**Background**

Integrators who inspect dams, intakes and harbour walls need a tethered underwater vehicle (ROV) that carries a camera, lamps and a light tool. Each integrator fits it out for one customer's site, with its own tool and instruments. About 50 are needed a year. The maker has a general machine shop with sheet, plastics and electronics work, and buys in castings, mouldings, forgings, coatings and standard marine parts.

**Goals**

- Work at 100 m in fresh or sea water; pass a proof dive to 150 m.
- Run ahead at 1 m/s or more, move sideways at 0.4 m/s, rise, sink and turn on the spot.
- Show a lit picture from straight down to at least 50 degrees up, and of the tool when looking down.
- Carry a 6 kg tool at the bow.
- Float up slowly if power fails: 0.1 to 0.6 kg buoyant, and level within 2 degrees, with or without the tool.

**Constraints**

- No more than 850 mm long, 600 mm wide and 550 mm high, with the camera at any angle and the lifting gear raised.
- No more than 60 kg in air.
- Lifted at one point through waves, at twice its weight. It must also survive being hauled by its tether at twice its weight.
- Two people handle it on deck.
- The existing surface unit gives 400 V DC, 8 A at most, on two cores and an earth core. Video and commands share the power cores. Rated input is 2,300 W.
- The tether has an aramid braid that ends in a thimble and shackle, and a separate plug.
- Instruments mount on top, on four M4 threads 26 mm square, and at the stern, on four M4 on a 48 mm circle.

## Design

**What the water asks for**

At 150 m the pressure is 15 bar, so every dry space is sized for 1.5 MPa. Frontal area is about 0.2 m². With a drag coefficient near 1, 1 m/s needs 0.5 × 1000 × 0.2 × 1² = 100 N.

The nominal mass is 49 kg. Adding up all the pieces with cables and paint gives about 54 kg, so I size the lifting parts on 530 N, doubled to 1,060 N.

**Six thrusters around one hull**

Two thrusters facing ahead and one athwart would give 120 N ahead at about 60 N each, which is barely enough. The athwart one also has no room: 73 mm is left between the hull's top and the upper deck, and a duct is 108 mm across.

Four level thrusters at 45 degrees give 4 × 60 × 0.707 = 170 N both ahead and sideways, and they also turn the vehicle. Two upright ones at mid-length lift and sink it.

With all four level thrusters on the lower deck, thrust acts at 100 mm and drag at about 220 mm. That is 20 N m, which would raise the bow about 26 degrees. I hang the stern pair from the upper deck at 218 mm, so the mean height is 159 mm and the angle about halves.

**A frame that weighs nothing in water**

Side plates of 5 mm aluminium in this outline would weigh nearly 3 kg in water, and foam would have to carry that. Polyethylene 20 mm thick is stiff enough, does not corrode and floats slightly. The decks are 15 and 20 mm of the same plastic.

All four are routed, which suits 50 a year without moulds. Routing asks for flat parts with rounded inner corners. Deck tenons carry the shear, and M6 screws pull on barrel nuts, not on threads in plastic.

The float is routed foam, about 26 litres. The head's notch removes about 5 litres at the bow, so flooded rooms under the stern remove nearly as much there. Steel plates low on the lower deck set the trim. The bow stacks slide 10 mm either way.

**Lifting and hauling**

Polyethylene would creep under a lifting nut. The eye therefore sits on a 20 mm stainless post, clamped through a metal sleeve to a 5 mm aluminium spreader under the deck. If the deck gave no help, each spreader ear would carry 265 N at 96 mm on a root 30 mm wide, about 200 MPa against a yield near 270. The shackle pin sees 1060 × 24 / 4 / 50 = 127 MPa.

The tether's braid pulls on an aluminium block under the spreader's tail. Until the vehicle swings, 530 N acts square to the bolt there, and a plain eye bolt isn't rated for that. I fit a bought stainless lifting point, whose eye turns on its bolt to face the pull. It is rated 200 kg, or 1,960 N, from any side. The plug sits 75 mm lower and carries only a slack tail.

**Sealed thrusters**

A flooded motor needs no shaft seal, but its bearings run in silt. I choose a sealed can with a bought 0.8 N m motor at 3,600 rpm. Two PTFE seals run on a 10 mm hard-chromed land at 1.9 m/s, close to their 2 m/s limit.

The propeller is 89 mm across in a 92 mm duct. A 2 mm cross pin drives it: at the 1.3 N m peak, 217 N on 3.1 mm² is 69 MPa. Propellers are investment cast in both hands, cans and strut heads are machined aluminium, and ducts are turned acetal.

The hand slots lie about 20 mm from the upright propellers, and open ducts would let fingers in. These two ducts therefore end in a grille 6 mm thick, turned and drilled in one piece with the duct. Its round holes are 8 mm across and 6 mm from the blades, where ISO 13857 asks for 5 mm. A little over half of the jet's way stays open. Even at half thrust the pair would give 60 N, against 6 N for a buoyancy of 0.6 kg.

**One dry hull that sheds 120 W**

The converter loses about 120 W. Through a 6 mm acrylic wall behind the two heat shoes that would take over 400 K. I use a 150 mm aluminium tube with a 6 mm wall. Compressed gap pads 2.25 mm thick, over 8,160 mm², cost 120 × 0.00225 / (3 × 0.00816) = 11 K.

Hoop stress at proof depth is highest at the seal lands, where the wall is 5 mm: 1.5 × 75 / 5 = 23 MPa. Elastic collapse of a long tube of this section is near 10 MPa of pressure. Each tube joint has two O-rings.

**A head that looks down on the tool**

A camera tilting inside a clear hull end would look down into the lower deck, and its lamp could not follow. Camera and lamp therefore ride on an outside cradle, with 60 degrees up and 90 down. Looking straight down, the camera stands over the tongue's tip.

Camera and lamp weigh about 1.1 kg at roughly 100 mm, or 1.1 N m in air; cradle and saddle keep the total under 2. A gearmotor of 0.35 N m at 100 rpm drives a 24:1 worm. At about 40 per cent efficiency that gives 3.4 N m and 25 degrees a second. The worm's 4.8 degree lead holds the head without a brake.

A direct gear would pass every knock to the teeth. A disc spring squeezes the wheel with 2.7 kN instead, and it slips at 2700 × 0.12 × 2 × 0.0124 = 8 N m. The shaft runs in two ball bearings. The far arm runs on a pin in a spherical bush, which follows the bent cradle. The cradle is laser cut and bent, and the saddle is sintered nylon because its troughs suit no flat sheet.

**Power and cables**

The converter makes 48 V for six drivers, each limited to 9 A. With 2 A for the rest that is 56 A, under its 62 A. A second converter makes 24 V for lamps, camera and tilt.

All sockets are on the rear cap, twelve M10 and the tether's M16, beside a depth sensor. Thruster, lamp, camera, tilt and compass cables run in fairleads beside and over the hull. The head's two cables pass through the tilt axis, so they twist instead of being dragged. Motors, bearings, seals, sockets, converters, camera and LED modules are bought.

**Building and opening it**

Thrusters, lamps, camera and tilt drive are built and leak tested as units. The electronics tray is screwed to the rear cap and slides into the hull as one piece. Hull, bow thrusters and ballast go on the lower deck; stern thrusters and head go on the upper. The side plates join them, the upright thrusters follow, and the float comes last.

For service, the eye bolt and four screws free the float. Notches in the joints let levers draw the caps off their O-rings.

**Check against the brief**

- Depth: to be tested. The hull has margin on paper; the shaft seals have little in speed and need a life run at 15 bar, and the thrusters have no leak probes. The float's foam is specified for 100 m only, so a 150 m grade must be chosen and its weight carried into the buoyancy.
- Speed: to be tested. 170 N suggests 1.3 m/s ahead. Sideways, 0.4 m/s needs about 30 N. Rising, sinking and turning on the spot are still to be tried too.
- View: met, 90 degrees down and 60 up, with a lamp on the head. The tool sits 25 degrees off the camera's axis when it looks straight down.
- Tool of 6 kg: strength met; loaded at its tip, the tongue sees about 20 MPa at its slot, or 40 at twice the weight, against at least 100 for the laminate. The bow stacks must come off and six trim plates move to the stern.
- Buoyancy: to be tested in a tank; I expect about 0.2 kg in fresh water. A 6 kg steel tool keeps that, as the plates taken off weigh as much in water. Sea water takes five more trim plates.
- Level: to be tested without a tool; I expect it within half a degree. Missed with 6 kg, at about 4.6 degrees bow down. Extra foam at the bow, balanced by steel at the stern, must bring this under 2 degrees, and both must come off with the tool; its volume has to be worked out, and it may cost some speed or view. The model below still lacks this foam and steel, which holds up the release only of a vehicle with a 6 kg tool.
- Size: met, 745 × 530 × 480 mm with the head at its furthest forward and the shackle raised.
- Mass: about 54 kg, to be confirmed on the scale.
- Lift: met for an upright pull. The eye is rated 140 kg, or 1,370 N, against 1,060 N, and the spreader stays under its yield even without the deck's help. Waves can slant the pull, and at 45 degrees the eye is rated only about 100 kg, so a swivelling point must replace it and the post's bending be worked out.
- Tether haul: to be tested. The lifting point is rated 1,960 N from any side, against 1,060 N along its bolt and 530 N across it before the vehicle swings. Its 24 mm foot sits wholly on the block, whose two M6 screws share about 530 × 18 / 12.5 = 760 N before the swing, and 1060 × 25 / 12.5 = 2,120 N once the vehicle hangs by its tether. That is about 53 MPa of tension in each.
- Supply: still to be shown. Rated draw is 6 × 7.3 × 48 = 2,100 W plus about 200 W, all of the 2,300 W, so it must be measured and the drivers' limits set to suit. With every driver at its limit it is about 7 A of the 8 A, before the tether's voltage drop, which has to be worked out. A power-line modem puts video and commands on the same cores.
- Instrument mounts: met, with four M4 26 mm square in the float's pocket and four on a 48 mm circle in the stern well.
- Handling: open. Two people carry it by the hand slots, which are gripped only with the stop button latched. That rule can be forgotten, so the grilles keep fingers out of the upright propellers from above. The level ducts and the upright ones' undersides have no grilles, and there the rule alone protects, so they need grilles too before release. The thrust that the grilles cost has to be measured. At 27 kg each, the two carriers pass the 25 kg of ISO 11228-1, so the buyer must be asked for a trolley.

Two more weak spots stay open. Equal full thrust raises the bow about 13 degrees, so the controller loads the stern pair first. For the 100 N of 1 m/s, 85 N then comes from the stern and 15 N from the bow, which leaves 2 N m and under 3 degrees. Until trials allow more, it must cap the thrust there. The head can stand 45 mm ahead of the frame, and its clutch spares it only from blows that turn it, so it is kept level or up near structures. A bumper must be drawn ahead of it, in the 105 mm of length left.

design.py (build123d, millimetres) builds the pieces and their assembly, and ends with product, the parts list, where each made piece names the folder of its shop programs. Its other words: bodies: what moves as one, the first standing still; joins: how the copies of a body hold; joints: a tree, each at 0 in the pose drawn; couples: gears, screws, belts and cables; cables: drawn only; order: each copy with the way it comes from, and how far; show: about six seconds of the product at work; carries: the load of its use; yearly: how many are made in a year; spec: the ratings, loads, sizes and flows of such a product; drives: what moves each axis; tools: tool points with their payload; balances: it walks, flies, swims or balances. Part 1 of 3:

FILE: design.py
"""Tethered observation ROV: six thrusters, a tilting camera head and one pressure hull. Bow toward -y, port toward +x."""
import math

from build123d import *


SIDES = (1, -1)  # port, starboard
PITCH = {2: 0.4, 3: 0.5, 4: 0.7, 5: 0.8, 6: 1, 8: 1.25, 10: 1.5, 12: 1.75, 16: 1.5}  # ISO 261; M16 is the fine thread
CLEAR = {2: 2.4, 3: 3.4, 4: 4.5, 5: 5.5, 6: 6.6, 8: 9, 12: 13}  # ISO 273, medium; M12 is of the fine series
lead = 0.5  # lead-in chamfer
fine = 1  # pitch of the housings' threads
spigot_play = 0.1
glue_play, retainer_play = 0.04, 0.02  # for glued seats, and for a bearing in retaining compound
cord, cord_groove = 1.5, 2  # small O-rings and the width of their grooves
cord_drop = 2.4  # bore less groove root, for 20% squeeze
m5 = 0.008  # ground bearing journals lie so much over their size, ISO 286 m5
end_play, floating_play = 0.15, 0.3  # behind the outer ring of a located and of a floating bearing
PIN_HOLE = {2: 1.98}  # reamed, for pressed ISO 2338 pins
WIDE_WASHER = {5: (5.3, 15, 1.2), 6: (6.4, 18, 1.6), 8: (8.4, 24, 2), 12: (13, 37, 3)}  # ISO 7093, wherever a screw, nut or post bears on polyethylene
SERRATED_WASHER = {4: (4.3, 7, 0.5), 5: (5.3, 9, 0.6)}  # on bare pads, they bond the hull's pieces to earth and to the anode
port_m, cable_d = 10, 6  # cable glands and sockets, and the cables in the water

# Side plates
length, width, plate_t, plate_h = 700, 530, 20, 402
inner = width / 2 - plate_t
end_r, plate_edge_r = 45, 5
skid_cut, skid_r = 100, 30
hand_slot, hand_slot_z = (150, 35), 354
window_y, window_z, window_cut, window_r = (60, 295), (50, 266), 55, 25  # each window passes the whole jet of a level thruster
plate_seat = (19, 5.2)  # counterbore that sinks a frame screw and its washer
tenon_deep, tenon_r, mortise_deep, mortise_play = 6, 5.5, 6.5, 0.3
barrel_d, barrel_len, barrel_in, frame_hole_deep = 10, 12, 16, 31

# Float
float_z, float_top, float_half, crown_r = 295, 420, 244, 1680
notch_half, notch_y, notch_r, notch_blend = 80, -92, 30, 8
cheek_x, cheek_y = 124, -313
scallop_x, scallop_r, scallop_blend = 183, 58, 25
post_at = [(a * 150, b * 160) for b in SIDES for a in SIDES]
post_well_d, post_top = 20.25, 388
float_sleeve, sleeve_grip = (15, 20), 0.5  # bonded into the foam; a post ends short of its sleeve, so that the screw clamps the sleeve
eye_well_d, eye_z, eye_hole_d = 38, 412, 21
sonar_y, sonar_d, well_blend = 48, 50, 5
vent_y, vent_d = 175, 6
side_blend, rim_blend = 4, 2.5  # along the side plates, and round the pocket and the wells of the posts
rooms = [(0, 200, 120, 90), *[(a * 137, 261, 176, 132) for a in SIDES]]  # x, y, width, length of the vented trim room underneath
room_deep, room_r = 90, 30
stern_well_y, stern_well_d = 293, 68
pocket_at, pocket_size, pocket_z, pocket_r = (151, -218.5), (60, 75), 380, (6, 24)
insert_at = [(pocket_at[0] + a * 13, -224 + b * 13) for a in SIDES for b in SIDES]
insert_d, insert_len = 6, 10

# Decks
upper_z, upper_t, upper_half_len = 280, 15, 340
upper_screw_y, upper_tenon = (-290, -105, 105, 290), 36
upper_windows = [(0, 162, 200, 120), *[(a * 168, -248, 46, 84) for a in SIDES]]  # x, y, width, length
lower_windows, deck_window_r = [(0, -122, 90, 80), (0, 38, 130, 140), (0, 196, 170, 66)], 16
well_hole_d, well_pcd = 34, 48  # the floor of the stern well seats an accessory: a way for its lead, and four M4
lower_z, lower_t, lower_half_len = 18, 20, 258
lower_top = lower_z + lower_t
lower_arm_y, spine_half, lower_r = 178, 110, 12
neck_slot, neck_slot_at = (60, 22), (89, -148)
bow_shelf, stern_shelf = (160, -20), (95, 332)  # for the ballast: x and y of their free corners
lower_tenon_y, lower_tenon, lower_screw_off = 214, 52, 16
lower_screw_y = [b * lower_tenon_y + c * lower_screw_off for b in SIDES for c in SIDES]
spreader_t, spreader_waist, spreader_ear, spreader_r = 5, (118, 80), (100, 168, 178), 14
spreader_tail, spreader_pad = (40, 262), (58, 280, 328)  # half widths and lengths of the tail and of its wider end, which take the tether's pull
spreader_anode_y = 172

# Posts, eye and shackle
post_d, post_m, post_stud, post_tap = 14, 8, 31, 16
post_len = post_top - sleeve_grip - float_z
lift_d, lift_m, lift_stud, eye_m = 20, 12, 38, 8
SPACER = {8: (8.4, 14), 12: (13, 20)}  # through the deck under each post, so that its nut clamps metal to metal
flats_len, flats_down, flats_cut = 14, 22, 1.5  # spanner flats
eye_ring, eye_bar, eye_collar, eye_shank, eye_turn = 28, 8, (20, 6), 13, -12  # DIN 580 M8
shackle_bar, shackle_span, shackle_reach, shackle_boss, shackle_collar = 8, 24, 28, 16, 11  # D shackle 8 mm, 16 by 32 inside
shackle_at = (0, 0, 426)

# Tether anchor: the tether's aramid braid is made off to a thimble and shackled to a lifting point, which points aft over the socket and whose eye turns on its bolt.
# Only a slack tail goes on to the plug, in line with it. The tether, with thimble, shackle and plug, belongs to the surface unit
anchor_y, anchor_t, anchor_eye_down, anchor_screw_x = 313, 25, 25, 45  # anchor_y is the block's aft face
point_collar, point_shank = (24, 7), 20  # the lifting point's foot, and its thread in the block
anchor_ear, anchor_waist, anchor_nose, anchor_r = (56, 16), 34, (14, 38), 7  # half widths and depths

# Compass: on the spreader's tail, up in the float's trim room, away from the hull's heavy currents and the steel ballast
compass_y, compass_size, compass_foot, compass_gland = 200, (26, 80), (56, 3), (13, 12)
compass_screw_x, compass_hole_d = 20, 18  # the hole passes its plug

# Tool tongue, its clamp bar and the ballast
tongue_t, tongue_half, tongue_tip_half, tongue_y, tongue_r = 5, 58, 29, (-202.5, -286, -342), 12
tongue_slot, tongue_slot_y, tongue_eye = (58, 28), -278, (-13, -304, 5)
tongue_screw_at = [(a * 45, -247) for a in SIDES]
bar_len, bar_side, bar_y = 190, 25, -215  # the dome draws out of its ring before it reaches the bar
bar_screw_at = [(a * 45, bar_y) for a in SIDES]
bar_seat = (10, 2)
anode_d, anode_t, anode_x, anode_tap = 24, 12, -72, 8
ballast_size, ballast_holes, ballast_slide = (60, 140, 15), 60, 10
# x, y, turn and plates of a stack on each side, as trimmed without a tool; the bow stacks slide in slots for fine trim.
# For 6 kg on the tongue the bow stacks come off, and six of their trim plates go to the stern
ballast_stations = {"bow": (130, -100, 0, 3), "stern": (170, 300, 90, 2)}
# Thin trim plates top the stacks, port and starboard: they set the buoyancy and offset the tilt drive. Sea water takes five more
trim_t, trim_plates = 4, {"bow": (2, 5), "stern": (0, 0)}

# Thruster: z along its shaft, from the joint between can and strut head
can_d, can_len, can_tail_r = 58, 85, 3
can_land_d, can_land, can_m, can_thread, relief_w = 52, 7, 50, 14, 2
stator_d, stator_bore, stack_z, winding_d, winding_len = 48, 28, (-51, -17), 41, 7
can_room_d, can_room_z, gland_off = 45, -70, 17.5  # the stator's leads run straight through this room into the gland, and are joined in its potting
can_anode_off = 16
rotor_d, shaft_d, shaft_body_d, shaft_collar_d = 27, 8, 12, 14
B608, B688, B6802, B6901 = (8, 22, 7, 12.5), (8, 16, 5, 10.6), (15, 24, 5, 17.9), (12, 24, 6, 15.8)  # bore, outside, width, inner ring
front_bearing_z, ring_relief_d, wide_relief_d, head_room = -1, 17, 19, (42, -2)
shaft_seal, shaft_way_d = (10, 18, 4), 12  # two in tandem with grease between, on a hard-chromed land that the bearing passes untouched
seal_grip = 0.08  # a seal's case is so much over its bore
seal_lead = 1.5  # a seal's lead-in cone: its length, and what it takes off the diameter
head_h, head_nose_d, strut_z, strut_w, strut_root_r = 16, 24, (2, 10), 6, 3.5
strut_angles, strut_tap = (0, 90, 180, 270), 9
duct_bore, duct_d, duct_exit_d, duct_z, duct_waist_z, duct_lip_r = 92, 108, 103, (-3, 43), 14, 2.5
grille_t, grille_eye, grille_hole = 6, 15, 8  # over the upright propellers; the propeller's nut turns in the eye
grille_rings = ((13, 8), (22.5, 14), (32, 21), (41.5, 27))  # radius and number of holes
hub_d, hub_z, prop_seat_d, shaft_end = 20, (18, 40), 6, 48
prop_d, prop_pitch, blade_count, blade_z = 89, 80, 3, 29
blade_root, blade_shoulder, blade_corner_r, blade_root_r = (8, 4), (36, 18), 14, 1
blade_stations = ((7, 4.4), (14, 3.6), (23, 2.8), (34, 2.3), (46, 1.9))  # radius, thickness along the shaft
drive_pin, drive_pin_z, drive_slot = (2, 12), 21, (2.4, 13, 4.4)
mount_reach, mount_t, mount_d, mount_z, mount_r = 62, 24, 65, -58, 5.5
mount_pylon, mount_foot = 10, (14, 42)  # only the thin pylon crosses the jet
mount_ear, mount_pinch_x, mount_slit, mount_screw_off = (47, 16), -42, 2, 14
vertical_z = 293
vector_at, vector_angle = (162, 262), 45
# The bow pair stands on the lower deck and the stern pair hangs from the upper: together they push near the height of the centre of mass, and their difference holds pitch.
bow_z = lower_top + mount_reach
stern_z = upper_z - mount_reach

# Pressure hull: its pieces are turned about z, which lies along y in the vehicle
hull_z, hull_d, hull_bore, hull_y = 132, 150, 138, (-140, 200)
hull_len = hull_y[1] - hull_y[0]
hull_land_d, hull_land, hull_spigot = 140, 32, 30
hull_mouth_d, hull_mouth, hull_ramp = 142.5, 11.5, 2.5  # the O-rings pass the screw holes untouched
hull_cord, hull_groove, hull_root_d, hull_groove_at = 3.5, 4.6, 134.5, (15, 22)
hull_screw_in, hull_tap, hull_angles = 7, 7.5, range(0, 360, 60)
pry_notch, pry_angles = (16, 3), (30, 210)  # width and height; two levers in them draw a cap or the dome off its O-rings
ring_notch_deep, tube_notch_deep, notch_corner_r = 7, 10, 3.5
flange_t, cap_room_d, cap_floor = 8, 118, 14
ring_flange_t, ring_bore, dome_spigot = 10, 110, 10
dome_cord, dome_groove, dome_root_d, dome_groove_at = 2.5, 3.3, 106.2, 3.5
dome_h, dome_shoulder_r = 62, 55
dome_room_d, dome_room_z, dome_room_r = 98, 38, 30
dome_screw_r, dome_seat_w, dome_seat_z, dome_tap = 65, 10, 23, 8
plug_m, plug_head, plug_slot, plug_len = 16, (28, 5), (3, 2.5), 24
plug_groove_d, plug_relief, plug_groove_z = 13.5, (-8, -5), -3.5
# Ports of the rear cap, as x and z from the hull's axis
thruster_ports = {"stern": (46, -17), "vertical": (35, -38), "bow": (12, -44)}
aux_ports = {"port lamp": (46, 18), "starboard lamp": (-46, 18), "camera": (-23, 18), "head lamp": (23, 18), "tilt": (27, 41), "compass": (-27, 41)}
depth_port, tether_port, tether_m, hull_anode_at = (0, 19), (0, 43), 16, (0, -4)
power_ports = [(a * x, z) for x, z in thruster_ports.values() for a in SIDES]
cable_ports = [*aux_ports.values(), *power_ports]
socket_h, cable_plug_len, gland_h, gland_thread = 16, 32, 18, 10
tether_socket_h = 22  # the tether's plug goes on from astern, with nothing behind it
earth_at, lug_t, lug_reach, lug_barrel = (-14, 30), 0.8, 7, (4, 8)
saddle_y, saddle_t, saddle_half, saddle_gap, liner_t, liner_squeeze = (-60, 135), 20, 98, 1, 2, 0.25
saddle_screw_x, strap_screw_x, saddle_tap = 66, 90, 16
strap_r, strap_ear_h, strap_ear_r, strap_washer = 100, 45, 3.5, (6.4, 12, 1.6)
fairlead_d, fairlead_mouth, fairlead_r, fairlead_angles = 8, 5.2, 92, (44, 55, 66, 77)
comb_y, comb_t, comb_r, comb_angle, comb_screw_x, hanger_tap = 248, 12, (84, 104), 37, 28, 20  # holds the cables away from the stern ducts
low_lead_x, low_lead_z = 89, (68, 84)

# Inside the hull: y as in the vehicle, z from the hull's axis
tray_t, tray_half, tray_front, tray_neck, tray_foot, bend_r = 4, 62, -106, (52, 166), (30, 30), 6
tray_rear = hull_y[1] + flange_t - cap_floor
tray_screw_z = -22
tray_screw_at = [(x, tray_screw_z) for x in (-20, 0, 20)]
tray_tab_x, tray_tab_w, tray_tab_y = 40, 14, -120  # two tabs, bent down like the foot, carry a ring that rests in the dome ring's bore
tray_ring_t, tray_ring_play, tray_ring_lead, tray_ring_window = 10, 0.5, 2.5, (56, 96, 16)  # the play is for the acetal's growth when warm
ring_screw_at = [(a * tray_tab_x, tray_screw_z) for a in SIDES]
tray_notch, tray_notch_y, tray_tap = (55, 20), 72, 7
converter_size, converter_y = (120, 170, 30), -20
converter_screw_at = [(a * 56, converter_y + b * 72) for a in SIDES for b in SIDES]
shoe_x, shoe_h, pad_t, pad_squeeze = 51, 24, 3, 0.75  # two shoes lead the converter's 120 W through gap pads into the tube's wall
shoe_play, shoe_hole_d, shoe_washer = 1, 5.5, (4.3, 9, 0.8)  # each shoe shifts 0.75 either way, and is set to the measured bore of its tube
ear_len, ear_t = 7, 2
driver_size = (28, 48, 12)
driver_at = [(x, y) for y in (138, 62) for x in (-32, 0, 32)]
brick_size, brick_y = (58, 28, 13), -89
modem_size, modem_y = (60, 28, 12), 160
leak_size, leak_z = (10, 5, 3), -65  # a probe at each end, within 2 of the tube's floor
leak_stalk, leak_stalk_y = (5, 60, 3.5), -71.5
board_t, board_r, board_lift, standoff_d, board_hole_in = 1.6, 2, 6, 4.2, 5
control_size, control_y = (100, 65), 110
power_size, power_y, terminal_hole_d = (100, 80), -28, 4.3
control_plugs = {"starboard lamp": (-34, 27), "depth": (-23, 27), "camera": (-8, 27), "head lamp": (7, 27), "tilt": (20, 27), "port lamp": (34, 27),
                 "modem": (44, 5), "compass": (-44, 13), "supply": (-30, -27), "drivers": (26, -27), "leak": (0, -27), "monitor": (10.5, -27)}
power_plugs = {"plus": (9, -31), "minus": (-9, -31), "brick": (30, -33), "signals": (-28, -33), **{k: (-37.5 + 15 * k, 24) for k in range(6)}}

# Lamps and camera: z along the beam, from the front face
lamp_head_d, lamp_head_len, lamp_taper, lamp_d, lamp_len, lamp_face_d = 55, 20, 4, 50, 105, 36
lamp_m, lamp_seat_d, led_d, led_len, lamp_room_d = 48, 44, 38, 10, 34
led_pad_t, led_gap = 1, 0.8  # a gap pad holds the LED module against the window and takes its heat
camera_d, camera_len, camera_face_d, camera_tail_r = 70, 120, 52, 4
camera_seams, seam_w, seam_deep = (-14, -25, -105), 0.8, 0.3  # the seams of its rings are turned grooves
camera_m, camera_seat_d, camera_room_d = 65, 61, 57
bezel_t, pane_t, housing_floor, key_hole = 6, 9, 10, (2, 3)
carrier_t, lens_d, camera_block, camera_screw_x = 12, 30, (36, 36, 58), 21
low_lamp_x, low_lamp_z = 211, 225
bracket_t, bracket_x, bracket_bar_h, bracket_screw_x = 10, (130, 238), 20, (144, 220)
bracket_ring_d, bracket_neck, bracket_r = 65, 36, 3.5
bracket_ear, bracket_pinch_off, bracket_slit = (44, 18), 38.5, 2

# Head: x across, y aft and z up from the tilt axis, with the camera level
tilt_y, tilt_z, tilt_pose = -243, 252, 24
tilt_up, tilt_down, tilt_overrun = 60, 90, 5  # looking straight down, the camera is over the tongue's tip
camera_at, head_lamp_at = (-31, -62, 104), (38, -58, 94)
cradle_t, cradle_half, cradle_top, cradle_y, cradle_hub_r = 4, 75, 58, (-34, 44), 27
cradle_flats, cradle_play, stop_r, stop_slot, stop_tap = 9, 0.2, 18, 9.1, 18  # the stop is the head of an M5 screw
tilt_hub_d, tilt_hub_t, tilt_hub_pilot, tilt_hub_pcd, tilt_hub_tap, tilt_hub_play = 40, 12, 18, 30, 7.5, 0.05
band_y, band_w, band_t, band_drop = (-14, 20), 12, 0.6, 4
band_lock, band_lock_angles, band_skin = (20, 8), (42, -32), 0.3  # the skin is a sleeve that keeps the stainless band off the aluminium
trough_half_angle, head_saddle_base = 48, 3
head_saddle_screw_at = [(x, y) for x in (camera_at[0], head_lamp_at[0]) for y in (-27, 36)]
head_saddle_seat = (8.4, 5)

# Tilt drive: x outboard from the housing's inboard face, y and z from the tilt axis
gearbox_x, gearbox_w, gearbox_y, gearbox_z = 86, 64, (-32, 38), (-53, upper_z - tilt_z)
module, wheel_teeth, worm_pitch_d, backlash, centres = 1.5, 24, 18, 0.2, 27.1
lead_angle = math.degrees(math.asin(module / worm_pitch_d))
worm_lead = math.pi * module / math.cos(math.radians(lead_angle))
worm_x, worm_half_len, worm_neck_d, worm_shoulders = 26, 11, 10.5, (-19, 17)
wheel_w, wheel_room_d, wheel_room_x = 10, 42, 51
# Slip clutch: a disc spring squeezes the greased wheel between the shaft's flange and a plate on the shaft's flats, with 2.7 kN. Its nut is set so that it slips at 8 N m,
# just over the motor's 7: a knock turns the head aside and spares the teeth. The encoder is on the shaft, and keeps the head's true angle.
clutch_d, clutch_flange_t, clutch_plate_t, clutch_m, clutch_flats, clutch_play = 32, 4, 3, 16, 14.2, 0.2
clutch_spring, clutch_spring_free, clutch_spring_fitted = (16.3, 31.5, 1.75), 2.45, 2.1  # DIN 2093 A31.5
clutch_nut, clutch_nut_slot = (28, 6), (5.5, 2.5)  # DIN 70852 M16 x 1.5
tilt_shaft_d, tilt_body_d, tilt_collar_d, tilt_end_tap = 12, 14, 17, 10
tilt_cap_d, tilt_cap_t, tilt_cap_spigot, tilt_cap_pcd, tilt_seal = 55, 6, 10, 49, (14, 22, 4)
tilt_way_d, tilt_relief_d = 16, 20
worm_relief_d, relief_deep, small_tap = 13, 1.5, 6
corner_angles = (45, 135, 225, 315)
gearbox_screw_at = [(x, y) for x in (14, 46) for y in (-25.5, 25.5)]
gearbox_tap, deck_seat = 15, (16, 4.2)
motor_recess_d, motor_plate_t, motor_screw_off, motor_seat = 38, 5, 8.5, (6.2, 2)
motor_d, motor_len, motor_boss, motor_shaft, motor_flat = 25, 54, (7, 2.5), (4, 10), 3.5
motor_can_flange, motor_can_pcd, motor_can_bore, motor_can_len, motor_can_floor = (52, 5), 45, 32, 72, 10
wire_way, wire_way_d, clock_pin, clock_pin_at = (11, 9.6), 3.4, (2, 8), (0, -15)
encoder_t, encoder_d, encoder_bore, magnet_d, magnet_t, magnet_gap = 4, 38, 25, 32, 3, 1
encoder_pilot, encoder_play, encoder_screw_r, encoder_seat, encoder_tap = 2, 0.05, 15.75, (4.2, 2), 5
gearbox_anode_z = -35
pivot_x, pivot_size, pivot_r, pivot_pin_len = 77, (25, 54), 5, 22
pivot_screw_at = [(15, b * 16) for b in SIDES]
bush_d, bush_w, bush_ball = 22, 7, (18, 10)  # a spherical bush, which follows the pin of the bent cradle


# Features that many pieces share

def rod(d, z0, z1, mode=Mode.ADD):
    with Locations((0, 0, (z0 + z1) / 2)):
        Cylinder(d / 2, abs(z1 - z0), mode=mode)


def bore(d, z0, z1):
    rod(d, z0, z1, Mode.SUBTRACT)


def ramp(d0, z0, d1, z1, mode=Mode.SUBTRACT):
    """A conical bore, or a cone."""
    with Locations((0, 0, (z0 + z1) / 2)):
        Cone(*[d / 2 for _, d in sorted(((z0, d0), (z1, d1)))], abs(z1 - z0), mode=mode)


def groove(root_d, z0, z1):
    with BuildSketch(Plane.XY.offset(z0)) as ring:
        Circle(root_d / 2 + 5)
        Circle(root_d / 2, mode=Mode.SUBTRACT)
    extrude(ring.sketch, amount=z1 - z0, mode=Mode.SUBTRACT)


def facing(point, way, x=None):
    return Location(Plane(origin=point, x_dir=x, z_dir=way))


def polar(r, angle, z=0):
    return Vector(r * math.cos(math.radians(angle)), r * math.sin(math.radians(angle)), z)


def drilled(places, d, depth):
    """Holes that start at the places and run along their -z."""
    with Locations(*places):
        bore(d, -depth, 0)


def tap_drill_depth(m, depth):
    return depth + 3 * PITCH[m]


def tapped(places, m, depth):
    drilled(places, m, depth)
    drilled(places, m - PITCH[m], tap_drill_depth(m, depth))


def on_top(points, z):
    return [Pos(x, y, z) for x, y in points]


def radial(d, z, angles):
    return [facing(polar(d / 2, a, z), polar(1, a)) for a in angles]


def rims(builder, *circles):
    """The circular edges about z that have these diameters and heights."""
    return [e for e in builder.edges().filter_by(GeomType.CIRCLE)
            if any(abs(2 * e.radius - d) < 1e-3 and (e.arc_center - Vector(0, 0, z)).length < 1e-3 for d, z in circles)]


def corners(sketch, *points):
    return [v for v in sketch.vertices() if any(math.dist((v.X, v.Y), p) < 1e-3 for p in points)]


def both_sides(points):
    """A closed outline from its half on the +x side."""
    return [*points, *[(-x, y) for x, y in reversed(points)]]


def flats(across, z0, z1):
    with Locations(*[(0, a * (across / 2 + 5), (z0 + z1) / 2) for a in SIDES]):
        Box(30, 10, z1 - z0, mode=Mode.SUBTRACT)


def ears(size, along):
    """Where the two screws of a module sit."""
    reach = size[along] / 2 + ear_len / 2
    return [(a * reach * (along == 0), a * reach * (along == 1)) for a in SIDES]


def board_holes(size, y=0):
    return [(a * (size[0] / 2 - board_hole_in), y + b * (size[1] / 2 - board_hole_in)) for a in SIDES for b in SIDES]


# Frame

def notch_outline():
    with BuildSketch() as notch:
        Polygon(*both_sides([(notch_half, -length), (notch_half, notch_y)]), align=None)
        fillet(notch.vertices().group_by(Axis.Y)[-1], notch_r)
    return notch.sketch


def cheek_outline():
    run, rise = cheek_x - notch_half, -length / 2 - cheek_y
    with BuildSketch() as cheeks:
        Polygon(*both_sides([(cheek_x + run, -length / 2 + rise), (notch_half - run / 2, cheek_y - rise / 2)]), align=None)
    return cheeks.sketch


def scallop_outline():
    with BuildSketch() as scallops:
        with Locations(*[(a * (scallop_x + 75), 0) for a in SIDES]):
            SlotCenterToCenter(150, 2 * scallop_r)
    return scallops.sketch


def make_float():
    crown_axis = Axis((0, 0, float_top - crown_r), (0, 1, 0))
    with BuildPart() as p:
        with BuildSketch(Plane.YZ, mode=Mode.PRIVATE) as side:
            Polygon(*both_sides([(length / 2, float_z - 10), (length / 2, float_top)]), align=None)
            fillet(side.vertices().group_by(Axis.Y)[-1], end_r)
        half_sweep = 10
        revolve(side.sketch.rotate(crown_axis, -half_sweep), crown_axis, 2 * half_sweep)
        split(bisect_by=Plane.XY.offset(float_z))
        extrude(scallop_outline(), amount=2 * float_top, mode=Mode.SUBTRACT)
        fillet([e for e in p.edges(Select.LAST) if e.bounding_box().min.Z > float_z + 50 and e.bounding_box().size.X > 20], scallop_blend)
        extrude(notch_outline(), amount=2 * float_top, mode=Mode.SUBTRACT)
        fillet([e for e in p.edges() if e.bounding_box().max.Z > float_top - end_r and e.bounding_box().min.Z > float_z + 1
                and e.bounding_box().size.Y > 1 and abs(abs(e.center().X) - notch_half) < 0.1], notch_blend)
        extrude(cheek_outline(), amount=2 * float_top, mode=Mode.SUBTRACT)
        Box(2 * float_half, 2 * length, 4 * float_top, mode=Mode.INTERSECT)
        fillet([e for e in p.edges() if abs(abs(e.center().X) - float_half) < 0.01 and e.bounding_box().max.Z > float_z + 1], side_blend)
        above, through = float_top + 1, float_top + 1 - float_z
        for y, d in ((sonar_y, sonar_d), (stern_well_y, stern_well_d)):
            drilled([Pos(0, y, above)], d, through)
            fillet([e for e in p.edges(Select.LAST) if e.bounding_box().min.Z > float_top - end_r and e.bounding_box().size.X < d + 1], well_blend)
        drilled([Pos(0, vent_y, above)], vent_d, through)
        drilled([Pos(0, 0, above)], eye_well_d, above - eye_z)
        drilled([Pos(0, 0, above)], eye_hole_d, through)
        drilled(on_top(post_at, above), post_well_d, through)
        fillet([e for e in p.edges(Select.LAST) if e.bounding_box().min.Z > post_top and e.bounding_box().size.X < post_well_d + 1], rim_blend)
        with BuildSketch(Plane.XY.offset(pocket_z)) as pocket:
            with Locations(pocket_at):
                Rectangle(*pocket_size)
            fillet(pocket.vertices().group_by(Axis.Y)[-1], pocket_r[0])
            fillet(pocket.vertices().group_by(Axis.Y)[0], pocket_r[1])
        extrude(pocket.sketch, amount=above - pocket_z, dir=(0, 0, 1), mode=Mode.SUBTRACT)
        fillet([e for e in p.edges(Select.LAST) if e.bounding_box().min.Z > pocket_z + 1 and e.bounding_box().size.X < pocket_size[0] + 1], rim_blend)
        drilled(on_top(insert_at, pocket_z), insert_d + 0.1, insert_len)
        with BuildSketch(Plane.XY.offset(float_z)):
            for x, y, wide, long in rooms:
                with Locations((x, y)):
                    RectangleRounded(wide, long, room_r)
        extrude(amount=room_deep, mode=Mode.SUBTRACT)
    return p.part


def make_float_sleeve():
    with BuildPart() as p:
        rod(float_sleeve[1], 0, post_top - float_z)
        bore(float_sleeve[0], 0, post_top - float_z)
    return p.part


upper_mid, lower_mid = upper_z + upper_t / 2, lower_z + lower_t / 2
plate_screw_at = [*[(y, upper_mid) for y in upper_screw_y], *[(y, lower_mid) for y in lower_screw_y]]
plate_mount_at = [(a * mount_screw_off, vertical_z + mount_z) for a in SIDES]
mortises = [*[((y, upper_mid), upper_tenon, upper_t) for y in upper_screw_y], *[((b * lower_tenon_y, lower_mid), lower_tenon, lower_t) for b in SIDES]]


def make_side_plate():
    with BuildPart() as p:
        with BuildSketch() as side:
            Polygon(*both_sides([(length / 2 - skid_cut, 0), (length / 2, skid_cut), (length / 2, plate_h)]), align=None)
            fillet([v for v in side.vertices() if v.Y <= skid_cut], skid_r)
            fillet(side.vertices().group_by(Axis.Y)[-1], end_r)
            with BuildSketch(mode=Mode.SUBTRACT) as windows:
                (near, far), (low, high) = window_y, window_z
                Polygon((near, low), (far - window_cut, low), (far, low + window_cut), (far, high), (near, high), align=None)
                fillet(windows.vertices(), window_r)
                mirror(about=Plane.YZ)
            with Locations((0, hand_slot_z)):
                SlotOverall(*hand_slot, mode=Mode.SUBTRACT)
        extrude(amount=plate_t)
        fillet(p.edges().filter_by(Plane.XY), plate_edge_r)
        with BuildSketch():
            for at, tenon, t in mortises:
                with Locations(at):
                    SlotCenterToCenter(tenon + 2 * tenon_r, t + mortise_play)
        extrude(amount=mortise_deep, mode=Mode.SUBTRACT)
        drilled(on_top(plate_screw_at + plate_mount_at, plate_t), CLEAR[6], plate_t)
        drilled(on_top(plate_screw_at + plate_mount_at, plate_t), *plate_seat)
    return p.part


def tenons(sketch, ys, long):
    with Locations(*[(a * inner, y) for a in SIDES for y in ys]):
        Rectangle(2 * tenon_deep, long)
    fillet(corners(sketch, *[(a * inner, y + b * long / 2) for a in SIDES for b in SIDES for y in ys]), tenon_r)


def deck_windows(windows):
    for x, y, wide, long in windows:
        with Locations((x, y)):
            RectangleRounded(wide, long, deck_window_r, mode=Mode.SUBTRACT)


def edge_holes(ys, t):
    return [facing((a * (inner + tenon_deep), y, t / 2), (a, 0, 0)) for a in SIDES for y in ys]


def barrel_points(ys):
    return [(a * (inner - barrel_in), y) for a in SIDES for y in ys]


bracket_holes = [facing((a * x, -upper_half_len, upper_t / 2), (0, -1, 0)) for a in SIDES for x in bracket_screw_x]
bracket_barrel_at = [(a * x, -upper_half_len + barrel_in + 5) for a in SIDES for x in bracket_screw_x]
deck_drive_at = [*[(gearbox_x + x, tilt_y + y) for x, y in gearbox_screw_at], *[(-pivot_x - x, tilt_y + y) for x, y in pivot_screw_at]]
well_screw_at = [(x, stern_well_y + y) for x, y, _ in (polar(well_pcd / 2, a) for a in range(0, 360, 90))]
anchor_screw_at = [(a * anchor_screw_x, anchor_y - anchor_t / 2) for a in SIDES]
compass_screw_at = [(a * compass_screw_x, compass_y) for a in SIDES]
comb_screw_at = [(a * comb_screw_x, comb_y) for a in SIDES]
post_stations = [*[(at, post_m) for at in post_at], ((0, 0), lift_m)]


def barrel_holes(points, t):
    """Blind, so that a nut lies on the floor with its thread at the height of the screw."""
    drilled(on_top(points, t), barrel_d + 0.2, (t + barrel_len) / 2)


def vectored(a, b):
    """Place of a level thruster: a is its side, b its end. Local +x points to the foot of its mount."""
    way = polar(1, vector_angle)
    return facing((a * vector_at[0], b * vector_at[1], stern_z if b > 0 else bow_z), (-a * way.Y, b * way.X, 0), (0, 0, b))


bow_thrusters, stern_thrusters = ([vectored(a, b) for a in SIDES] for b in (-1, 1))
upright_thrusters = [facing((a * scallop_x, 0, vertical_z), (0, 0, 1), (a, 0, 0)) for a in SIDES]
thrusters = bow_thrusters + stern_thrusters + upright_thrusters
bow_mount_at, stern_mount_at = ([tuple((t * Pos(mount_reach, c * mount_screw_off, mount_z)).position)[:2] for t in pair for c in SIDES] for pair in (bow_thrusters, stern_thrusters))


def make_upper_deck():
    with BuildPart() as p:
        with BuildSketch() as plan:
            Rectangle(2 * inner, 2 * upper_half_len)
            tenons(plan, upper_screw_y, upper_tenon)
            add([notch_outline(), cheek_outline(), scallop_outline()], mode=Mode.SUBTRACT)
            deck_windows(upper_windows)
        extrude(amount=upper_t)
        drilled([Pos(0, stern_well_y, upper_t)], well_hole_d, upper_t)
        drilled(on_top(well_screw_at, upper_t), CLEAR[4], upper_t)
        for at, m in post_stations:
            drilled(on_top([at], upper_t), SPACER[m][1] + 0.2, upper_t)
            drilled(on_top([at], upper_t), WIDE_WASHER[m][1] + 0.5, WIDE_WASHER[m][2])
        drilled(on_top(deck_drive_at + comb_screw_at, upper_t), CLEAR[5], upper_t)
        drilled(on_top(deck_drive_at + comb_screw_at, upper_t), *deck_seat)
        drilled(on_top(stern_mount_at + anchor_screw_at, upper_t), CLEAR[6], upper_t)
        drilled(on_top(stern_mount_at + anchor_screw_at, upper_t), *plate_seat)
        barrel_holes(barrel_points(upper_screw_y) + bracket_barrel_at, upper_t)
        drilled(edge_holes(upper_screw_y, upper_t) + bracket_holes, CLEAR[6], frame_hole_deep)
    return p.part


deck_saddle_at = [(a * saddle_screw_x, y) for y in saddle_y for a in SIDES]
ballast_stacks = {end: [Pos(a * x, y) * Rot(0, 0, turn) for a in SIDES] for end, (x, y, turn, _) in ballast_stations.items()}
ballast_bolt_at = {end: [tuple((at * Pos(0, b * ballast_holes / 2)).position)[:2] for at in stacks for b in SIDES] for end, stacks in ballast_stacks.items()}


def make_lower_deck():
    with BuildPart() as p:
        with BuildSketch() as plan:
            (bow_x, bow_y), (stern_x, stern_y) = bow_shelf, stern_shelf
            Polygon(*both_sides([(inner, -lower_half_len), (inner, -lower_arm_y), (bow_x, -lower_arm_y), (bow_x, bow_y), (spine_half, bow_y), (spine_half, lower_arm_y),
                                 (inner, lower_arm_y), (inner, stern_y), (stern_x, stern_y), (stern_x, lower_half_len)]), align=None)
            fillet([v for v in plan.vertices() if abs(v.X) < inner - 1 or v.Y > lower_half_len], lower_r)
            tenons(plan, [b * lower_tenon_y for b in SIDES], lower_tenon)
            deck_windows(lower_windows)
            with Locations(*[(a * neck_slot_at[0], neck_slot_at[1]) for a in SIDES]):
                SlotOverall(*neck_slot, rotation=90, mode=Mode.SUBTRACT)
            with Locations(*ballast_bolt_at["bow"]):
                SlotCenterToCenter(2 * ballast_slide, CLEAR[8], rotation=90, mode=Mode.SUBTRACT)
        extrude(amount=lower_t)
        drilled(on_top(bow_mount_at + deck_saddle_at, lower_t), CLEAR[6], lower_t)
        drilled(on_top(tongue_screw_at + bar_screw_at, lower_t), CLEAR[5], lower_t)
        drilled(on_top(ballast_bolt_at["stern"], lower_t), CLEAR[8], lower_t)
        barrel_holes(barrel_points(lower_screw_y), lower_t)
        drilled(edge_holes(lower_screw_y, lower_t), CLEAR[6], frame_hole_deep)
    return p.part


spreader_anode_hole = facing((0, spreader_anode_y, 0), (0, 0, -1))


def spreader_blank():
    (wx, wy), (ex0, ex1, ey) = spreader_waist, spreader_ear
    quarter = [(wx, wy - 10), (ex1, ey - 45), (ex1, ey), (ex1 - 40, ey), (ex0 - 12, wy)]
    tail = [(spreader_tail[0], wy), spreader_tail, *[(spreader_pad[0], y) for y in spreader_pad[1:]]]
    with BuildPart() as p:
        with BuildSketch() as plan:
            Polygon(*both_sides([*[(x, -y) for x, y in reversed(quarter)], *quarter, *tail]), align=None)
            fillet(plan.vertices(), spreader_r)
        extrude(amount=spreader_t)
        drilled([Pos(0, 0, spreader_t)], CLEAR[lift_m], spreader_t)
        drilled(on_top(post_at, spreader_t), CLEAR[post_m], spreader_t)
        drilled([Pos(0, stern_well_y, spreader_t)], well_hole_d, spreader_t)
        drilled([Pos(0, compass_y, spreader_t)], compass_hole_d, spreader_t)
        drilled(on_top(comb_screw_at, spreader_t), CLEAR[5], spreader_t)
        drilled(on_top(anchor_screw_at, spreader_t), CLEAR[6], spreader_t)
    return p.part


def make_spreader():
    with BuildPart() as p:
        add(spreader_blank())
        drilled([spreader_anode_hole], 5, spreader_t)
        drilled(on_top(well_screw_at + compass_screw_at, spreader_t), 4, spreader_t)
    return p.part


# The anchor block: its top is y = 0, its aft face z = 0.
anchor_eye_hole = Pos(0, -anchor_eye_down)
anchor_ear_holes = [facing((a * anchor_screw_x, 0, -anchor_t / 2), (0, 1, 0)) for a in SIDES]


def make_anchor_block():
    (ear_x, ear), (nose_x, nose) = anchor_ear, anchor_nose
    with BuildPart() as p:
        with BuildSketch() as face:
            Polygon(*both_sides([(nose_x, -nose), (anchor_waist, -ear), (ear_x, -ear), (ear_x, 0)]), align=None)
            fillet([v for v in face.vertices() if abs(v.X) < ear_x], anchor_r)
        extrude(amount=-anchor_t)
        drilled([anchor_eye_hole], eye_m, anchor_t)
        drilled(anchor_ear_holes, 6, ear)
    return p.part


def post(d, high, m, stud):
    with BuildPart() as p:
        rod(d, 0, high)
        rod(m, -stud, 0)
        chamfer(rims(p, (m, -stud)), 1)
        chamfer(rims(p, (d, 0), (d, high)), lead)
        tapped([Pos(0, 0, high)], post_m, post_tap)
        flats(d - 2 * flats_cut, high - flats_down - flats_len, high - flats_down)
    return p.part


def make_float_post():
    return post(post_d, post_len, post_m, post_stud)


def make_lifting_post():
    return post(lift_d, eye_z - float_z, lift_m, lift_stud)


def make_tongue():
    root, knee, tip = tongue_y
    with BuildPart() as p:
        with BuildSketch() as plan:
            Polygon(*both_sides([(tongue_tip_half, tip), (tongue_half, knee), (tongue_half, root)]), align=None)
            fillet([v for v in plan.vertices() if v.Y < root], tongue_r)
            with Locations((0, tongue_slot_y)):
                RectangleRounded(*tongue_slot, tongue_r, mode=Mode.SUBTRACT)
        extrude(amount=tongue_t)
        drilled(on_top(tongue_screw_at + bar_screw_at, tongue_t), CLEAR[5], tongue_t)
        drilled([Pos(*tongue_eye[:2], tongue_t)], tongue_eye[2], tongue_t)
    return p.part


bar_anode_hole = facing((anode_x, -bar_side / 2, bar_side / 2), (0, -1, 0))


def make_clamp_bar():
    with BuildPart() as p:
        Box(bar_len, bar_side, bar_side, align=(Align.CENTER, Align.CENTER, Align.MIN))
        seats = [Pos(x, 0, bar_side) for x, _ in bar_screw_at]
        drilled(seats, CLEAR[5], bar_side)
        drilled(seats, *bar_seat)
        tapped([bar_anode_hole], 5, anode_tap)
    return p.part


def ballast_blank(t):
    w, long, _ = ballast_size
    with BuildPart() as p:
        with BuildSketch():
            RectangleRounded(w, long, 8)
            with Locations(*[(0, b * ballast_holes / 2) for b in SIDES]):
                Circle(5.5, mode=Mode.SUBTRACT)
        extrude(amount=t)
    return p.part


def make_ballast():
    return ballast_blank(ballast_size[2])


def make_trim_plate():
    return ballast_blank(trim_t)


# Thruster

can_seat_z = can_room_z - B608[2]
can_gland_hole = facing((-gland_off, 0, -can_len), (0, 0, -1))
can_anode_hole = facing((can_anode_off, 0, -can_len), (0, 0, -1))
front_bearing_end = front_bearing_z + B6901[2]
seal_z = [head_h - k * shaft_seal[2] for k in (2, 1)]
head_groove_z = -(can_land + cord_groove) / 2
strut_mid = sum(strut_z) / 2


def make_motor_can():
    with BuildPart() as p:
        rod(can_d, -can_len, 0)
        bore(can_land_d, -can_land - lead, 0)
        bore(can_m, stack_z[1], 0)
        bore(can_m + 0.4, stack_z[1], stack_z[1] + relief_w)
        bore(stator_d + glue_play, stack_z[0], 0)
        bore(can_room_d, can_room_z, 0)
        bore(B608[1], can_seat_z - floating_play, 0)
        bore(ring_relief_d, can_seat_z - relief_deep, 0)
        fillet(rims(p, (can_d, -can_len)), can_tail_r)
        chamfer(rims(p, (can_land_d, 0), (B608[1], can_room_z), (stator_d + glue_play, stack_z[1])), lead)
        drilled([can_gland_hole], port_m, can_len + can_room_z)
        tapped([can_anode_hole], 5, anode_tap)
    return p.part


def make_strut_head():
    with BuildPart() as p:
        rod(can_d, 0, strut_z[1])
        with Locations((0, 0, strut_z[1])):
            Cone(can_d / 2 - strut_root_r, head_nose_d / 2, head_h - strut_z[1], align=(Align.CENTER, Align.CENTER, Align.MIN))
        rod(can_land_d - spigot_play, -can_land, 0)
        rod(can_m, -can_thread, 0)
        groove(can_m - 1.6, -can_land - relief_w, -can_land)
        groove(can_land_d - cord_drop, head_groove_z, head_groove_z + cord_groove)
        bore(head_room[0], -can_thread, head_room[1])
        bore(B6901[1] + retainer_play, -can_thread, front_bearing_end)
        bore(wide_relief_d, -can_thread, front_bearing_end + 1)
        bore(shaft_way_d, -can_thread, head_h)
        bore(shaft_seal[1], seal_z[0], head_h)
        chamfer(rims(p, (can_m, -can_thread), (B6901[1] + retainer_play, head_room[1]), (shaft_seal[1], head_h)), lead)
        with BuildSketch(Plane.XY.offset(strut_z[0])) as cross:
            Circle(can_d / 2)
            for angle in strut_angles[:2]:
                Rectangle(duct_d, strut_w, rotation=angle)
            fillet([v for v in cross.vertices() if abs(math.hypot(v.X, v.Y) - can_d / 2) < 0.01 and v.X * v.Y != 0], strut_root_r)
            Circle((duct_bore - spigot_play) / 2, mode=Mode.INTERSECT)
            Circle(can_d / 2 - 5, mode=Mode.SUBTRACT)
        extrude(amount=strut_z[1] - strut_z[0])
        tapped(radial(duct_bore - spigot_play, strut_mid, strut_angles), 3, strut_tap)
    return p.part


def make_duct():
    with BuildPart() as p:
        with BuildSketch(Plane.XZ) as foil:
            Polygon((duct_bore / 2, duct_z[0]), (duct_d / 2, duct_z[0]), (duct_d / 2, duct_waist_z), (duct_exit_d / 2, duct_z[1]), (duct_bore / 2, duct_z[1]), align=None)
            fillet([v for v in foil.vertices() if abs(v.Y - duct_waist_z) > 1], duct_lip_r)
        revolve(axis=Axis.Z)
        drilled(radial(duct_d, strut_mid, strut_angles), CLEAR[3], (duct_d - duct_bore) / 2 + 1)
    return p.part


grille_hole_at = [tuple(polar(r, 360 * k / count))[:2] for r, count in grille_rings for k in range(count)]


def make_guarded_duct():
    """For the upright thrusters, whose propellers lie near the hand slots: this duct ends in a grille."""
    top = duct_z[1] + grille_t
    with BuildPart() as p:
        with BuildSketch(Plane.XZ) as foil:
            Polygon((duct_bore / 2, duct_z[0]), (duct_d / 2, duct_z[0]), (duct_d / 2, duct_waist_z), (duct_exit_d / 2, top), (0, top), (0, duct_z[1]),
                    (duct_bore / 2, duct_z[1]), align=None)
            fillet(corners(foil, (duct_bore / 2, duct_z[0]), (duct_d / 2, duct_z[0]), (duct_exit_d / 2, top)), duct_lip_r)
        revolve(axis=Axis.Z)
        bore(grille_eye, duct_z[1], top)
        drilled(on_top(grille_hole_at, top), grille_hole, grille_t)
        drilled(radial(duct_d, strut_mid, strut_angles), CLEAR[3], (duct_d - duct_bore) / 2 + 1)
    return p.part


def make_thruster_shaft():
    with BuildPart() as p:
        rod(shaft_d + m5, can_seat_z, can_room_z)
        rod(shaft_body_d - glue_play, can_room_z, stack_z[1])
        rod(shaft_collar_d, stack_z[1], front_bearing_z)
        rod(B6901[0] + m5, front_bearing_z, front_bearing_end)
        rod(shaft_seal[0], front_bearing_end, hub_z[0] - seal_lead)
        ramp(shaft_seal[0], hub_z[0] - seal_lead, shaft_seal[0] - seal_lead, hub_z[0], Mode.ADD)
        rod(prop_seat_d, hub_z[0], shaft_end)
        chamfer(rims(p, (shaft_d + m5, can_seat_z), (prop_seat_d, shaft_end)), lead)
        chamfer(rims(p, (B6901[0] + m5, front_bearing_end), (shaft_body_d - glue_play, can_room_z)), 0.3)
        drilled(radial(prop_seat_d, drive_pin_z, [0]), PIN_HOLE[drive_pin[0]], prop_seat_d)
    return p.part


def blade_outline(grow=0):
    (x0, y0), (x1, y1) = blade_root, blade_shoulder
    with BuildSketch() as plan:
        Polygon((x0, -y0), (x1, -y1), (prop_d, -y1), (prop_d, y1), (x1, y1), (x0, y0), align=None)
        fillet(corners(plan, (x1, y1), (x1, -y1)), blade_corner_r)
        Circle(prop_d / 2, mode=Mode.INTERSECT)
        fillet([v for v in plan.vertices() if abs(abs(v.Y) - y1) < 0.01 and math.hypot(v.X, v.Y) > prop_d / 2 - 0.01], 1)
        if grow:
            offset(amount=grow)
    return plan.sketch


def blade_chord(r, hand):
    """Half the chord of the blade's blank at a radius, and how far it rises there."""
    half = 0.55 * r + 4
    return half, hand * half * prop_pitch / (2 * math.pi * r)


def propeller(hand):
    with BuildPart() as blade:
        for r, thick in blade_stations:
            half, rise = blade_chord(r, hand)
            with BuildSketch(Plane.YZ.offset(r)):
                with BuildLine():
                    for face in SIDES:
                        ThreePointArc((-half, blade_z - rise + face * thick / 4), (0, blade_z + face * thick / 2), (half, blade_z + rise + face * thick / 4))
                    for end in SIDES:
                        Line((end * half, blade_z + end * rise - thick / 4), (end * half, blade_z + end * rise + thick / 4))
                make_face()
        loft()
        extrude(blade_outline(), amount=2 * hub_z[1], mode=Mode.INTERSECT)
    with BuildPart() as p:
        rod(hub_d, *hub_z)
        with PolarLocations(0, blade_count):
            add(blade.part)
        on_hub = lambda q: abs(math.hypot(q.X, q.Y) - hub_d / 2) < 0.01 and hub_z[0] + 0.5 < q.Z < hub_z[1] - 0.5
        fillet([e for e in p.edges() if all(on_hub(e @ t) for t in (0, 0.5, 1))], blade_root_r)
        fillet(rims(p, (hub_d, hub_z[1])), 2)
        bore(prop_seat_d + 0.03, *hub_z)
        with BuildPart(mode=Mode.SUBTRACT) as slot:
            with Locations((0, 0, hub_z[0])):
                Box(drive_slot[1], drive_slot[0], 2 * drive_slot[2])
            fillet(slot.edges(), 0.6)
    return p.part


def make_right_propeller():
    return propeller(1)


def make_left_propeller():
    return propeller(-1)


mount_foot_holes = [facing((mount_reach, c * mount_screw_off, 0), (1, 0, 0)) for c in SIDES]
mount_pinch = facing((mount_pinch_x, mount_ear[1] / 2, 0), (0, 1, 0))


def make_thruster_mount():
    with BuildPart() as p:
        with BuildSketch() as plan:
            Circle(mount_d / 2)
            Rectangle(mount_reach, mount_pylon, align=(Align.MIN, Align.CENTER))
            with Locations((mount_reach, 0)):
                Rectangle(*mount_foot, align=(Align.MAX, Align.CENTER))
            Rectangle(*mount_ear, align=(Align.MAX, Align.CENTER))
            roots = corners(plan, *[(mount_reach - mount_foot[0], c * mount_pylon / 2) for c in SIDES])
            fillet([v for v in plan.vertices() if abs(math.hypot(v.X, v.Y) - mount_d / 2) < 0.01 and abs(v.Y) > 1] + roots, mount_r)
            Circle(can_d / 2, mode=Mode.SUBTRACT)
        extrude(amount=mount_t / 2, both=True)
        chamfer(rims(p, (can_d, mount_t / 2)), lead)
        Box(mount_d, mount_slit, mount_t, align=(Align.MAX, Align.CENTER, Align.CENTER), mode=Mode.SUBTRACT)
        drilled([mount_pinch], CLEAR[5], mount_ear[1] / 2)
        drilled([mount_pinch], 5, mount_ear[1])
        drilled(mount_foot_holes, 6, mount_foot[0])
    return p.part


# Pressure hull

hull_radial_holes = [h for z in (hull_screw_in, hull_len - hull_screw_in) for h in radial(hull_d, z, hull_angles)]
spigot_holes = radial(hull_mouth_d - spigot_play, -hull_screw_in, hull_angles)
dome_screw_at = [tuple(polar(dome_screw_r, a))[:2] for a in hull_angles]

cap_inside = flange_t - cap_floor


def on_cap(points):
    """Points given as the vehicle's x and z, on the rear cap's face."""
    return [(-x, z) for x, z in points]


cap_inner_holes = [facing((x, y, cap_inside), (0, 0, -1)) for x, y in on_cap([*tray_screw_at, earth_at])]


def pry_notches(z, deep):
    """Notches in the rim of a joint face at this height."""
    with BuildSketch(Plane.XY.offset(z)) as notches:
        with PolarLocations(hull_d / 2, len(pry_angles), pry_angles[0]):
            RectangleRounded(2 * deep, pry_notch[0], notch_corner_r)
    extrude(notches.sketch, amount=pry_notch[1], both=True, mode=Mode.SUBTRACT)


def make_hull_tube():
    with BuildPart() as p:
        rod(hull_d, 0, hull_len)
        bore(hull_bore, 0, hull_len)
        for end, inward in ((0, 1), (hull_len, -1)):
            mouth, land = end + inward * hull_mouth, end + inward * hull_land
            bore(hull_mouth_d, end, mouth)
            bore(hull_land_d, end, land)
            ramp(hull_mouth_d, mouth, hull_land_d, mouth + inward * hull_ramp)
            ramp(hull_land_d, land, hull_bore, land + inward * hull_ramp)
        chamfer(rims(p, (hull_mouth_d, 0), (hull_mouth_d, hull_len)), lead)
        drilled(hull_radial_holes, CLEAR[4], 6)
        for end in (0, hull_len):
            pry_notches(end, tube_notch_deep)
    return p.part


def hull_plug(builder, flange):
    rod(hull_d, 0, flange)
    rod(hull_mouth_d - spigot_play, -hull_mouth, 0)
    rod(hull_land_d - spigot_play, -hull_spigot, 0)
    for at in hull_groove_at:
        groove(hull_root_d, -at - hull_groove, -at)
    chamfer(rims(builder, (hull_land_d - spigot_play, -hull_spigot)), 1)
    chamfer(rims(builder, (hull_mouth_d - spigot_play, -hull_mouth)), lead)
    tapped(spigot_holes, 4, hull_tap)


def make_rear_cap():
    with BuildPart() as p:
        hull_plug(p, flange_t)
        bore(cap_room_d, -hull_spigot, cap_inside)
        chamfer(rims(p, (hull_d, flange_t)), 1)
        drilled(on_top(on_cap([*cable_ports, depth_port]), flange_t), port_m, cap_floor)
        drilled(on_top(on_cap([tether_port]), flange_t), tether_m, cap_floor)
        tapped(on_top(on_cap([hull_anode_at]), flange_t), 5, tray_tap)
        tapped(cap_inner_holes, 4, tray_tap)
    return p.part


def make_dome_ring():
    with BuildPart() as p:
        hull_plug(p, ring_flange_t)
        bore(ring_bore, -hull_spigot, ring_flange_t)
        bore(cap_room_d, -hull_spigot, -hull_screw_in + 2)
        chamfer(rims(p, (ring_bore, ring_flange_t), (cap_room_d, -hull_spigot)), 1)
        tapped(on_top(dome_screw_at, ring_flange_t), 5, dome_tap)
        pry_notches(ring_flange_t, ring_notch_deep)
    return p.part


def make_dome():
    with BuildPart() as p:
        rod(hull_d, 0, dome_h)
        fillet(rims(p, (hull_d, dome_h)), dome_shoulder_r)
        rod(ring_bore - spigot_play, -dome_spigot, 0)
        groove(dome_root_d, -dome_groove_at - dome_groove, -dome_groove_at)
        bore(dome_room_d, -dome_spigot, dome_room_z)
        fillet(rims(p, (dome_room_d, dome_room_z)), dome_room_r)
        chamfer(rims(p, (ring_bore - spigot_play, -dome_spigot)), 1)
        bore(plug_m, 0, dome_h)
        bore(plug_m + 2, dome_h - 6, dome_h)
        chamfer(rims(p, (plug_m + 2, dome_h)), lead)
        drilled(on_top(dome_screw_at, dome_h), CLEAR[5], dome_h)
        with BuildSketch(Plane.XY.offset(dome_seat_z)):
            with PolarLocations(dome_screw_r + 10, len(hull_angles)):
                SlotCenterToCenter(20, dome_seat_w)
        extrude(amount=dome_h, mode=Mode.SUBTRACT)
    return p.part


def make_vent_plug():
    with BuildPart() as p:
        rod(plug_head[0], 0, plug_head[1])
        rod(plug_m + 2 - spigot_play, -5, 0)
        rod(plug_m, -plug_len, 0)
        groove(plug_m + 2 - cord_drop, plug_groove_z, plug_groove_z + cord_groove)
        groove(plug_groove_d, *plug_relief)
        chamfer(rims(p, (plug_head[0], plug_head[1]), (plug_m, -plug_len)), 1)
        with Locations((0, 0, plug_head[1])):
            Box(plug_head[0], plug_slot[0], 2 * plug_slot[1], mode=Mode.SUBTRACT)
    return p.part


saddle_bore = hull_d + 2 * (liner_t - liner_squeeze)
saddle_drop = hull_z - lower_top
saddle_foot_holes = [facing((a * saddle_screw_x, -saddle_drop, saddle_t / 2), (0, -1, 0)) for a in SIDES]
saddle_top_holes = [facing((a * strap_screw_x, -saddle_gap, saddle_t / 2), (0, 1, 0)) for a in SIDES]
strap_holes = [facing((a * strap_screw_x, strap_ear_h, saddle_t / 2), (0, 1, 0)) for a in SIDES]


def fairleads(places):
    """Keyholes that open along their +x: a cable is pressed in through the narrow mouth, and stays."""
    with Locations(*places):
        Circle(fairlead_d / 2, mode=Mode.SUBTRACT)
        Rectangle(2 * fairlead_d, fairlead_mouth, align=(Align.MIN, Align.CENTER), mode=Mode.SUBTRACT)


def make_hull_saddle():
    with BuildPart() as p:
        with BuildSketch():
            Polygon(*both_sides([(saddle_half, -saddle_drop), (saddle_half, -saddle_gap)]), align=None)
            Circle(saddle_bore / 2, mode=Mode.SUBTRACT)
            fairleads([Pos(a * low_lead_x, z - hull_z) * Rot(0, 0, 90 - 90 * a) for a in SIDES for z in low_lead_z])
        extrude(amount=saddle_t)
        tapped(saddle_foot_holes + saddle_top_holes, 6, saddle_tap)
    return p.part


def make_hull_strap():
    ear_x = strap_screw_x - strap_washer[1] / 2 - strap_ear_r
    with BuildPart() as p:
        with BuildSketch() as side:
            Circle(strap_r)
            Polygon(*both_sides([(ear_x, 0), (ear_x, strap_r)]), align=None, mode=Mode.INTERSECT)
            Polygon(*both_sides([(saddle_half, 0), (saddle_half, strap_ear_h)]), align=None)
            fillet(corners(side, (ear_x, strap_ear_h), (-ear_x, strap_ear_h)), strap_ear_r)
            Circle(saddle_bore / 2, mode=Mode.SUBTRACT)
            fairleads([Rot(0, 0, 90 + a * (90 - angle)) * Pos(fairlead_r, 0) for a in SIDES for angle in fairlead_angles])
        extrude(amount=saddle_t)
        drilled(strap_holes, CLEAR[6], strap_ear_h)
    return p.part


comb_top = upper_z - spreader_t - hull_z
comb_holes = [facing((a * comb_screw_x, comb_top, comb_t / 2), (0, 1, 0)) for a in SIDES]


def make_cable_comb():
    with BuildPart() as p:
        with BuildSketch():
            Polygon(*both_sides([tuple(polar(comb_r[0] / 2, comb_angle))[:2], tuple(polar(comb_r[1], comb_angle))[:2], (spreader_tail[0], comb_top)]), align=None)
            Circle(comb_r[0], mode=Mode.SUBTRACT)
            fairleads([Rot(0, 0, 90 + a * (90 - angle)) * Pos(fairlead_r, 0) * Rot(0, 0, 180) for a in SIDES for angle in fairlead_angles])
        extrude(amount=comb_t)
        tapped(comb_holes, 5, hanger_tap)
    return p.part


driver_screw_at = [(x + u, y + v) for x, y in driver_at for u, v in ears(driver_size, 1)]
brick_screw_at = [(u, brick_y + v) for u, v in ears(brick_size, 0)]
modem_screw_at = [(u, modem_y + v) for u, v in ears(modem_size, 0)]
tray_tapped_at = [*driver_screw_at, *brick_screw_at, *modem_screw_at, (0, leak_stalk_y)]
control_screw_at, power_screw_at = board_holes(control_size, control_y), board_holes(power_size, power_y)


tray_bend_y = (tray_tab_y + tray_t + bend_r, tray_rear - tray_t - bend_r)  # where the bends of the tabs and of the foot begin
tray_tab_holes = [facing((x, tray_tab_y, z), (0, -1, 0)) for x, z in ring_screw_at]


def tray_outline(start, end):
    (neck, neck_from), (inside, outside) = tray_neck, (tray_tab_x + a * tray_tab_w / 2 for a in (-1, 1))
    with BuildSketch() as plan:
        Polygon(*both_sides([(inside, tray_front), (inside, start), (outside, start), (outside, tray_front), (tray_half, tray_front), (tray_half, neck_from),
                             (neck, neck_from), (neck, tray_rear - 14), (tray_foot[0], tray_rear - 14), (tray_foot[0], end)]), align=None)
        with Locations(*[(a * tray_half, tray_notch_y) for a in SIDES]):
            Rectangle(2 * (tray_half - tray_notch[0]), tray_notch[1], mode=Mode.SUBTRACT)
        fillet([v for v in plan.vertices() if start + 1 < v.Y < end - 1], 3)
    return plan.sketch


def tray_flange(face_y, way):
    """The section of an end that is bent down, with its outer face at face_y; way is 1 aft and -1 ahead."""
    top, back_y, flat_y = tray_t / 2, face_y - way * tray_t, face_y - way * (tray_t + bend_r + 1)
    with BuildSketch(Plane.YZ) as flange:
        Polygon(*[(flat_y, top), (flat_y, -top), (back_y, -top), (back_y, -tray_foot[1]), (face_y, -tray_foot[1]), (face_y, top)][::way], align=None)
        fillet(corners(flange, (face_y, top)), bend_r + tray_t)
        fillet(corners(flange, (back_y, -top)), bend_r)
    return flange.sketch


def make_tray():
    top = tray_t / 2
    with BuildPart() as p:
        extrude(tray_outline(*tray_bend_y), amount=top, both=True)
        extrude(tray_flange(tray_rear, 1), amount=tray_foot[0], both=True)
        for a in SIDES:
            extrude(Pos(a * tray_tab_x, 0) * tray_flange(tray_tab_y, -1), amount=tray_tab_w / 2, both=True)
        drilled([facing((x, tray_rear, z), (0, 1, 0)) for x, z in tray_screw_at], CLEAR[4], tray_t)
        drilled(tray_tab_holes, 4, tray_t)
        drilled(on_top(converter_screw_at, top), CLEAR[4], tray_t)
        drilled(on_top(tray_tapped_at, top), 3, tray_t)
        drilled(on_top(control_screw_at + power_screw_at, top), standoff_d, tray_t)
    return p.part


tray_ring_d = cap_room_d - tray_ring_play


def make_tray_ring():
    with BuildPart() as p:
        with BuildSketch():
            Circle(tray_ring_d / 2)
            RectangleRounded(*tray_ring_window, mode=Mode.SUBTRACT)
        extrude(amount=tray_ring_t)
        chamfer(rims(p, (tray_ring_d, tray_ring_t)), tray_ring_lead)
        drilled(on_top(ring_screw_at, tray_ring_t), CLEAR[4], tray_ring_t)
    return p.part


shoe_r = hull_bore / 2 - pad_t + pad_squeeze
shoe_holes = on_top([(x, y - converter_y) for x, y in converter_screw_at if x > 0], -tray_t / 2)


def hull_segment(r):
    """What a circle about the hull's axis leaves of a heat shoe's width."""
    Circle(r)
    with Locations((shoe_x, 0)):
        Rectangle(r, shoe_h, align=(Align.MIN, Align.CENTER), mode=Mode.INTERSECT)


def make_heat_shoe():
    with BuildPart() as p:
        with BuildSketch(Plane.XZ):
            hull_segment(shoe_r)
            with Locations((tray_half + shoe_play, -tray_t / 2)):
                Rectangle(shoe_r, shoe_h, align=(Align.MAX, Align.MIN), mode=Mode.SUBTRACT)
        extrude(amount=converter_size[1] / 2, both=True)
        drilled(shoe_holes, shoe_hole_d, shoe_h / 2)
    return p.part


def board(size):
    with BuildPart() as p:
        with BuildSketch():
            RectangleRounded(*size, board_r)
        extrude(amount=board_t)
        drilled(on_top(board_holes(size), board_t), 3.2, board_t)
    return p.part


def make_control_board():
    return board(control_size)


def make_power_board():
    with BuildPart() as p:
        add(board(power_size))
        drilled(on_top([power_plugs["plus"], power_plugs["minus"]], board_t), terminal_hole_d, board_t)
    return p.part


# Lamps and camera

pane_z = -bezel_t - pane_t
pane_groove_z = pane_z + 2
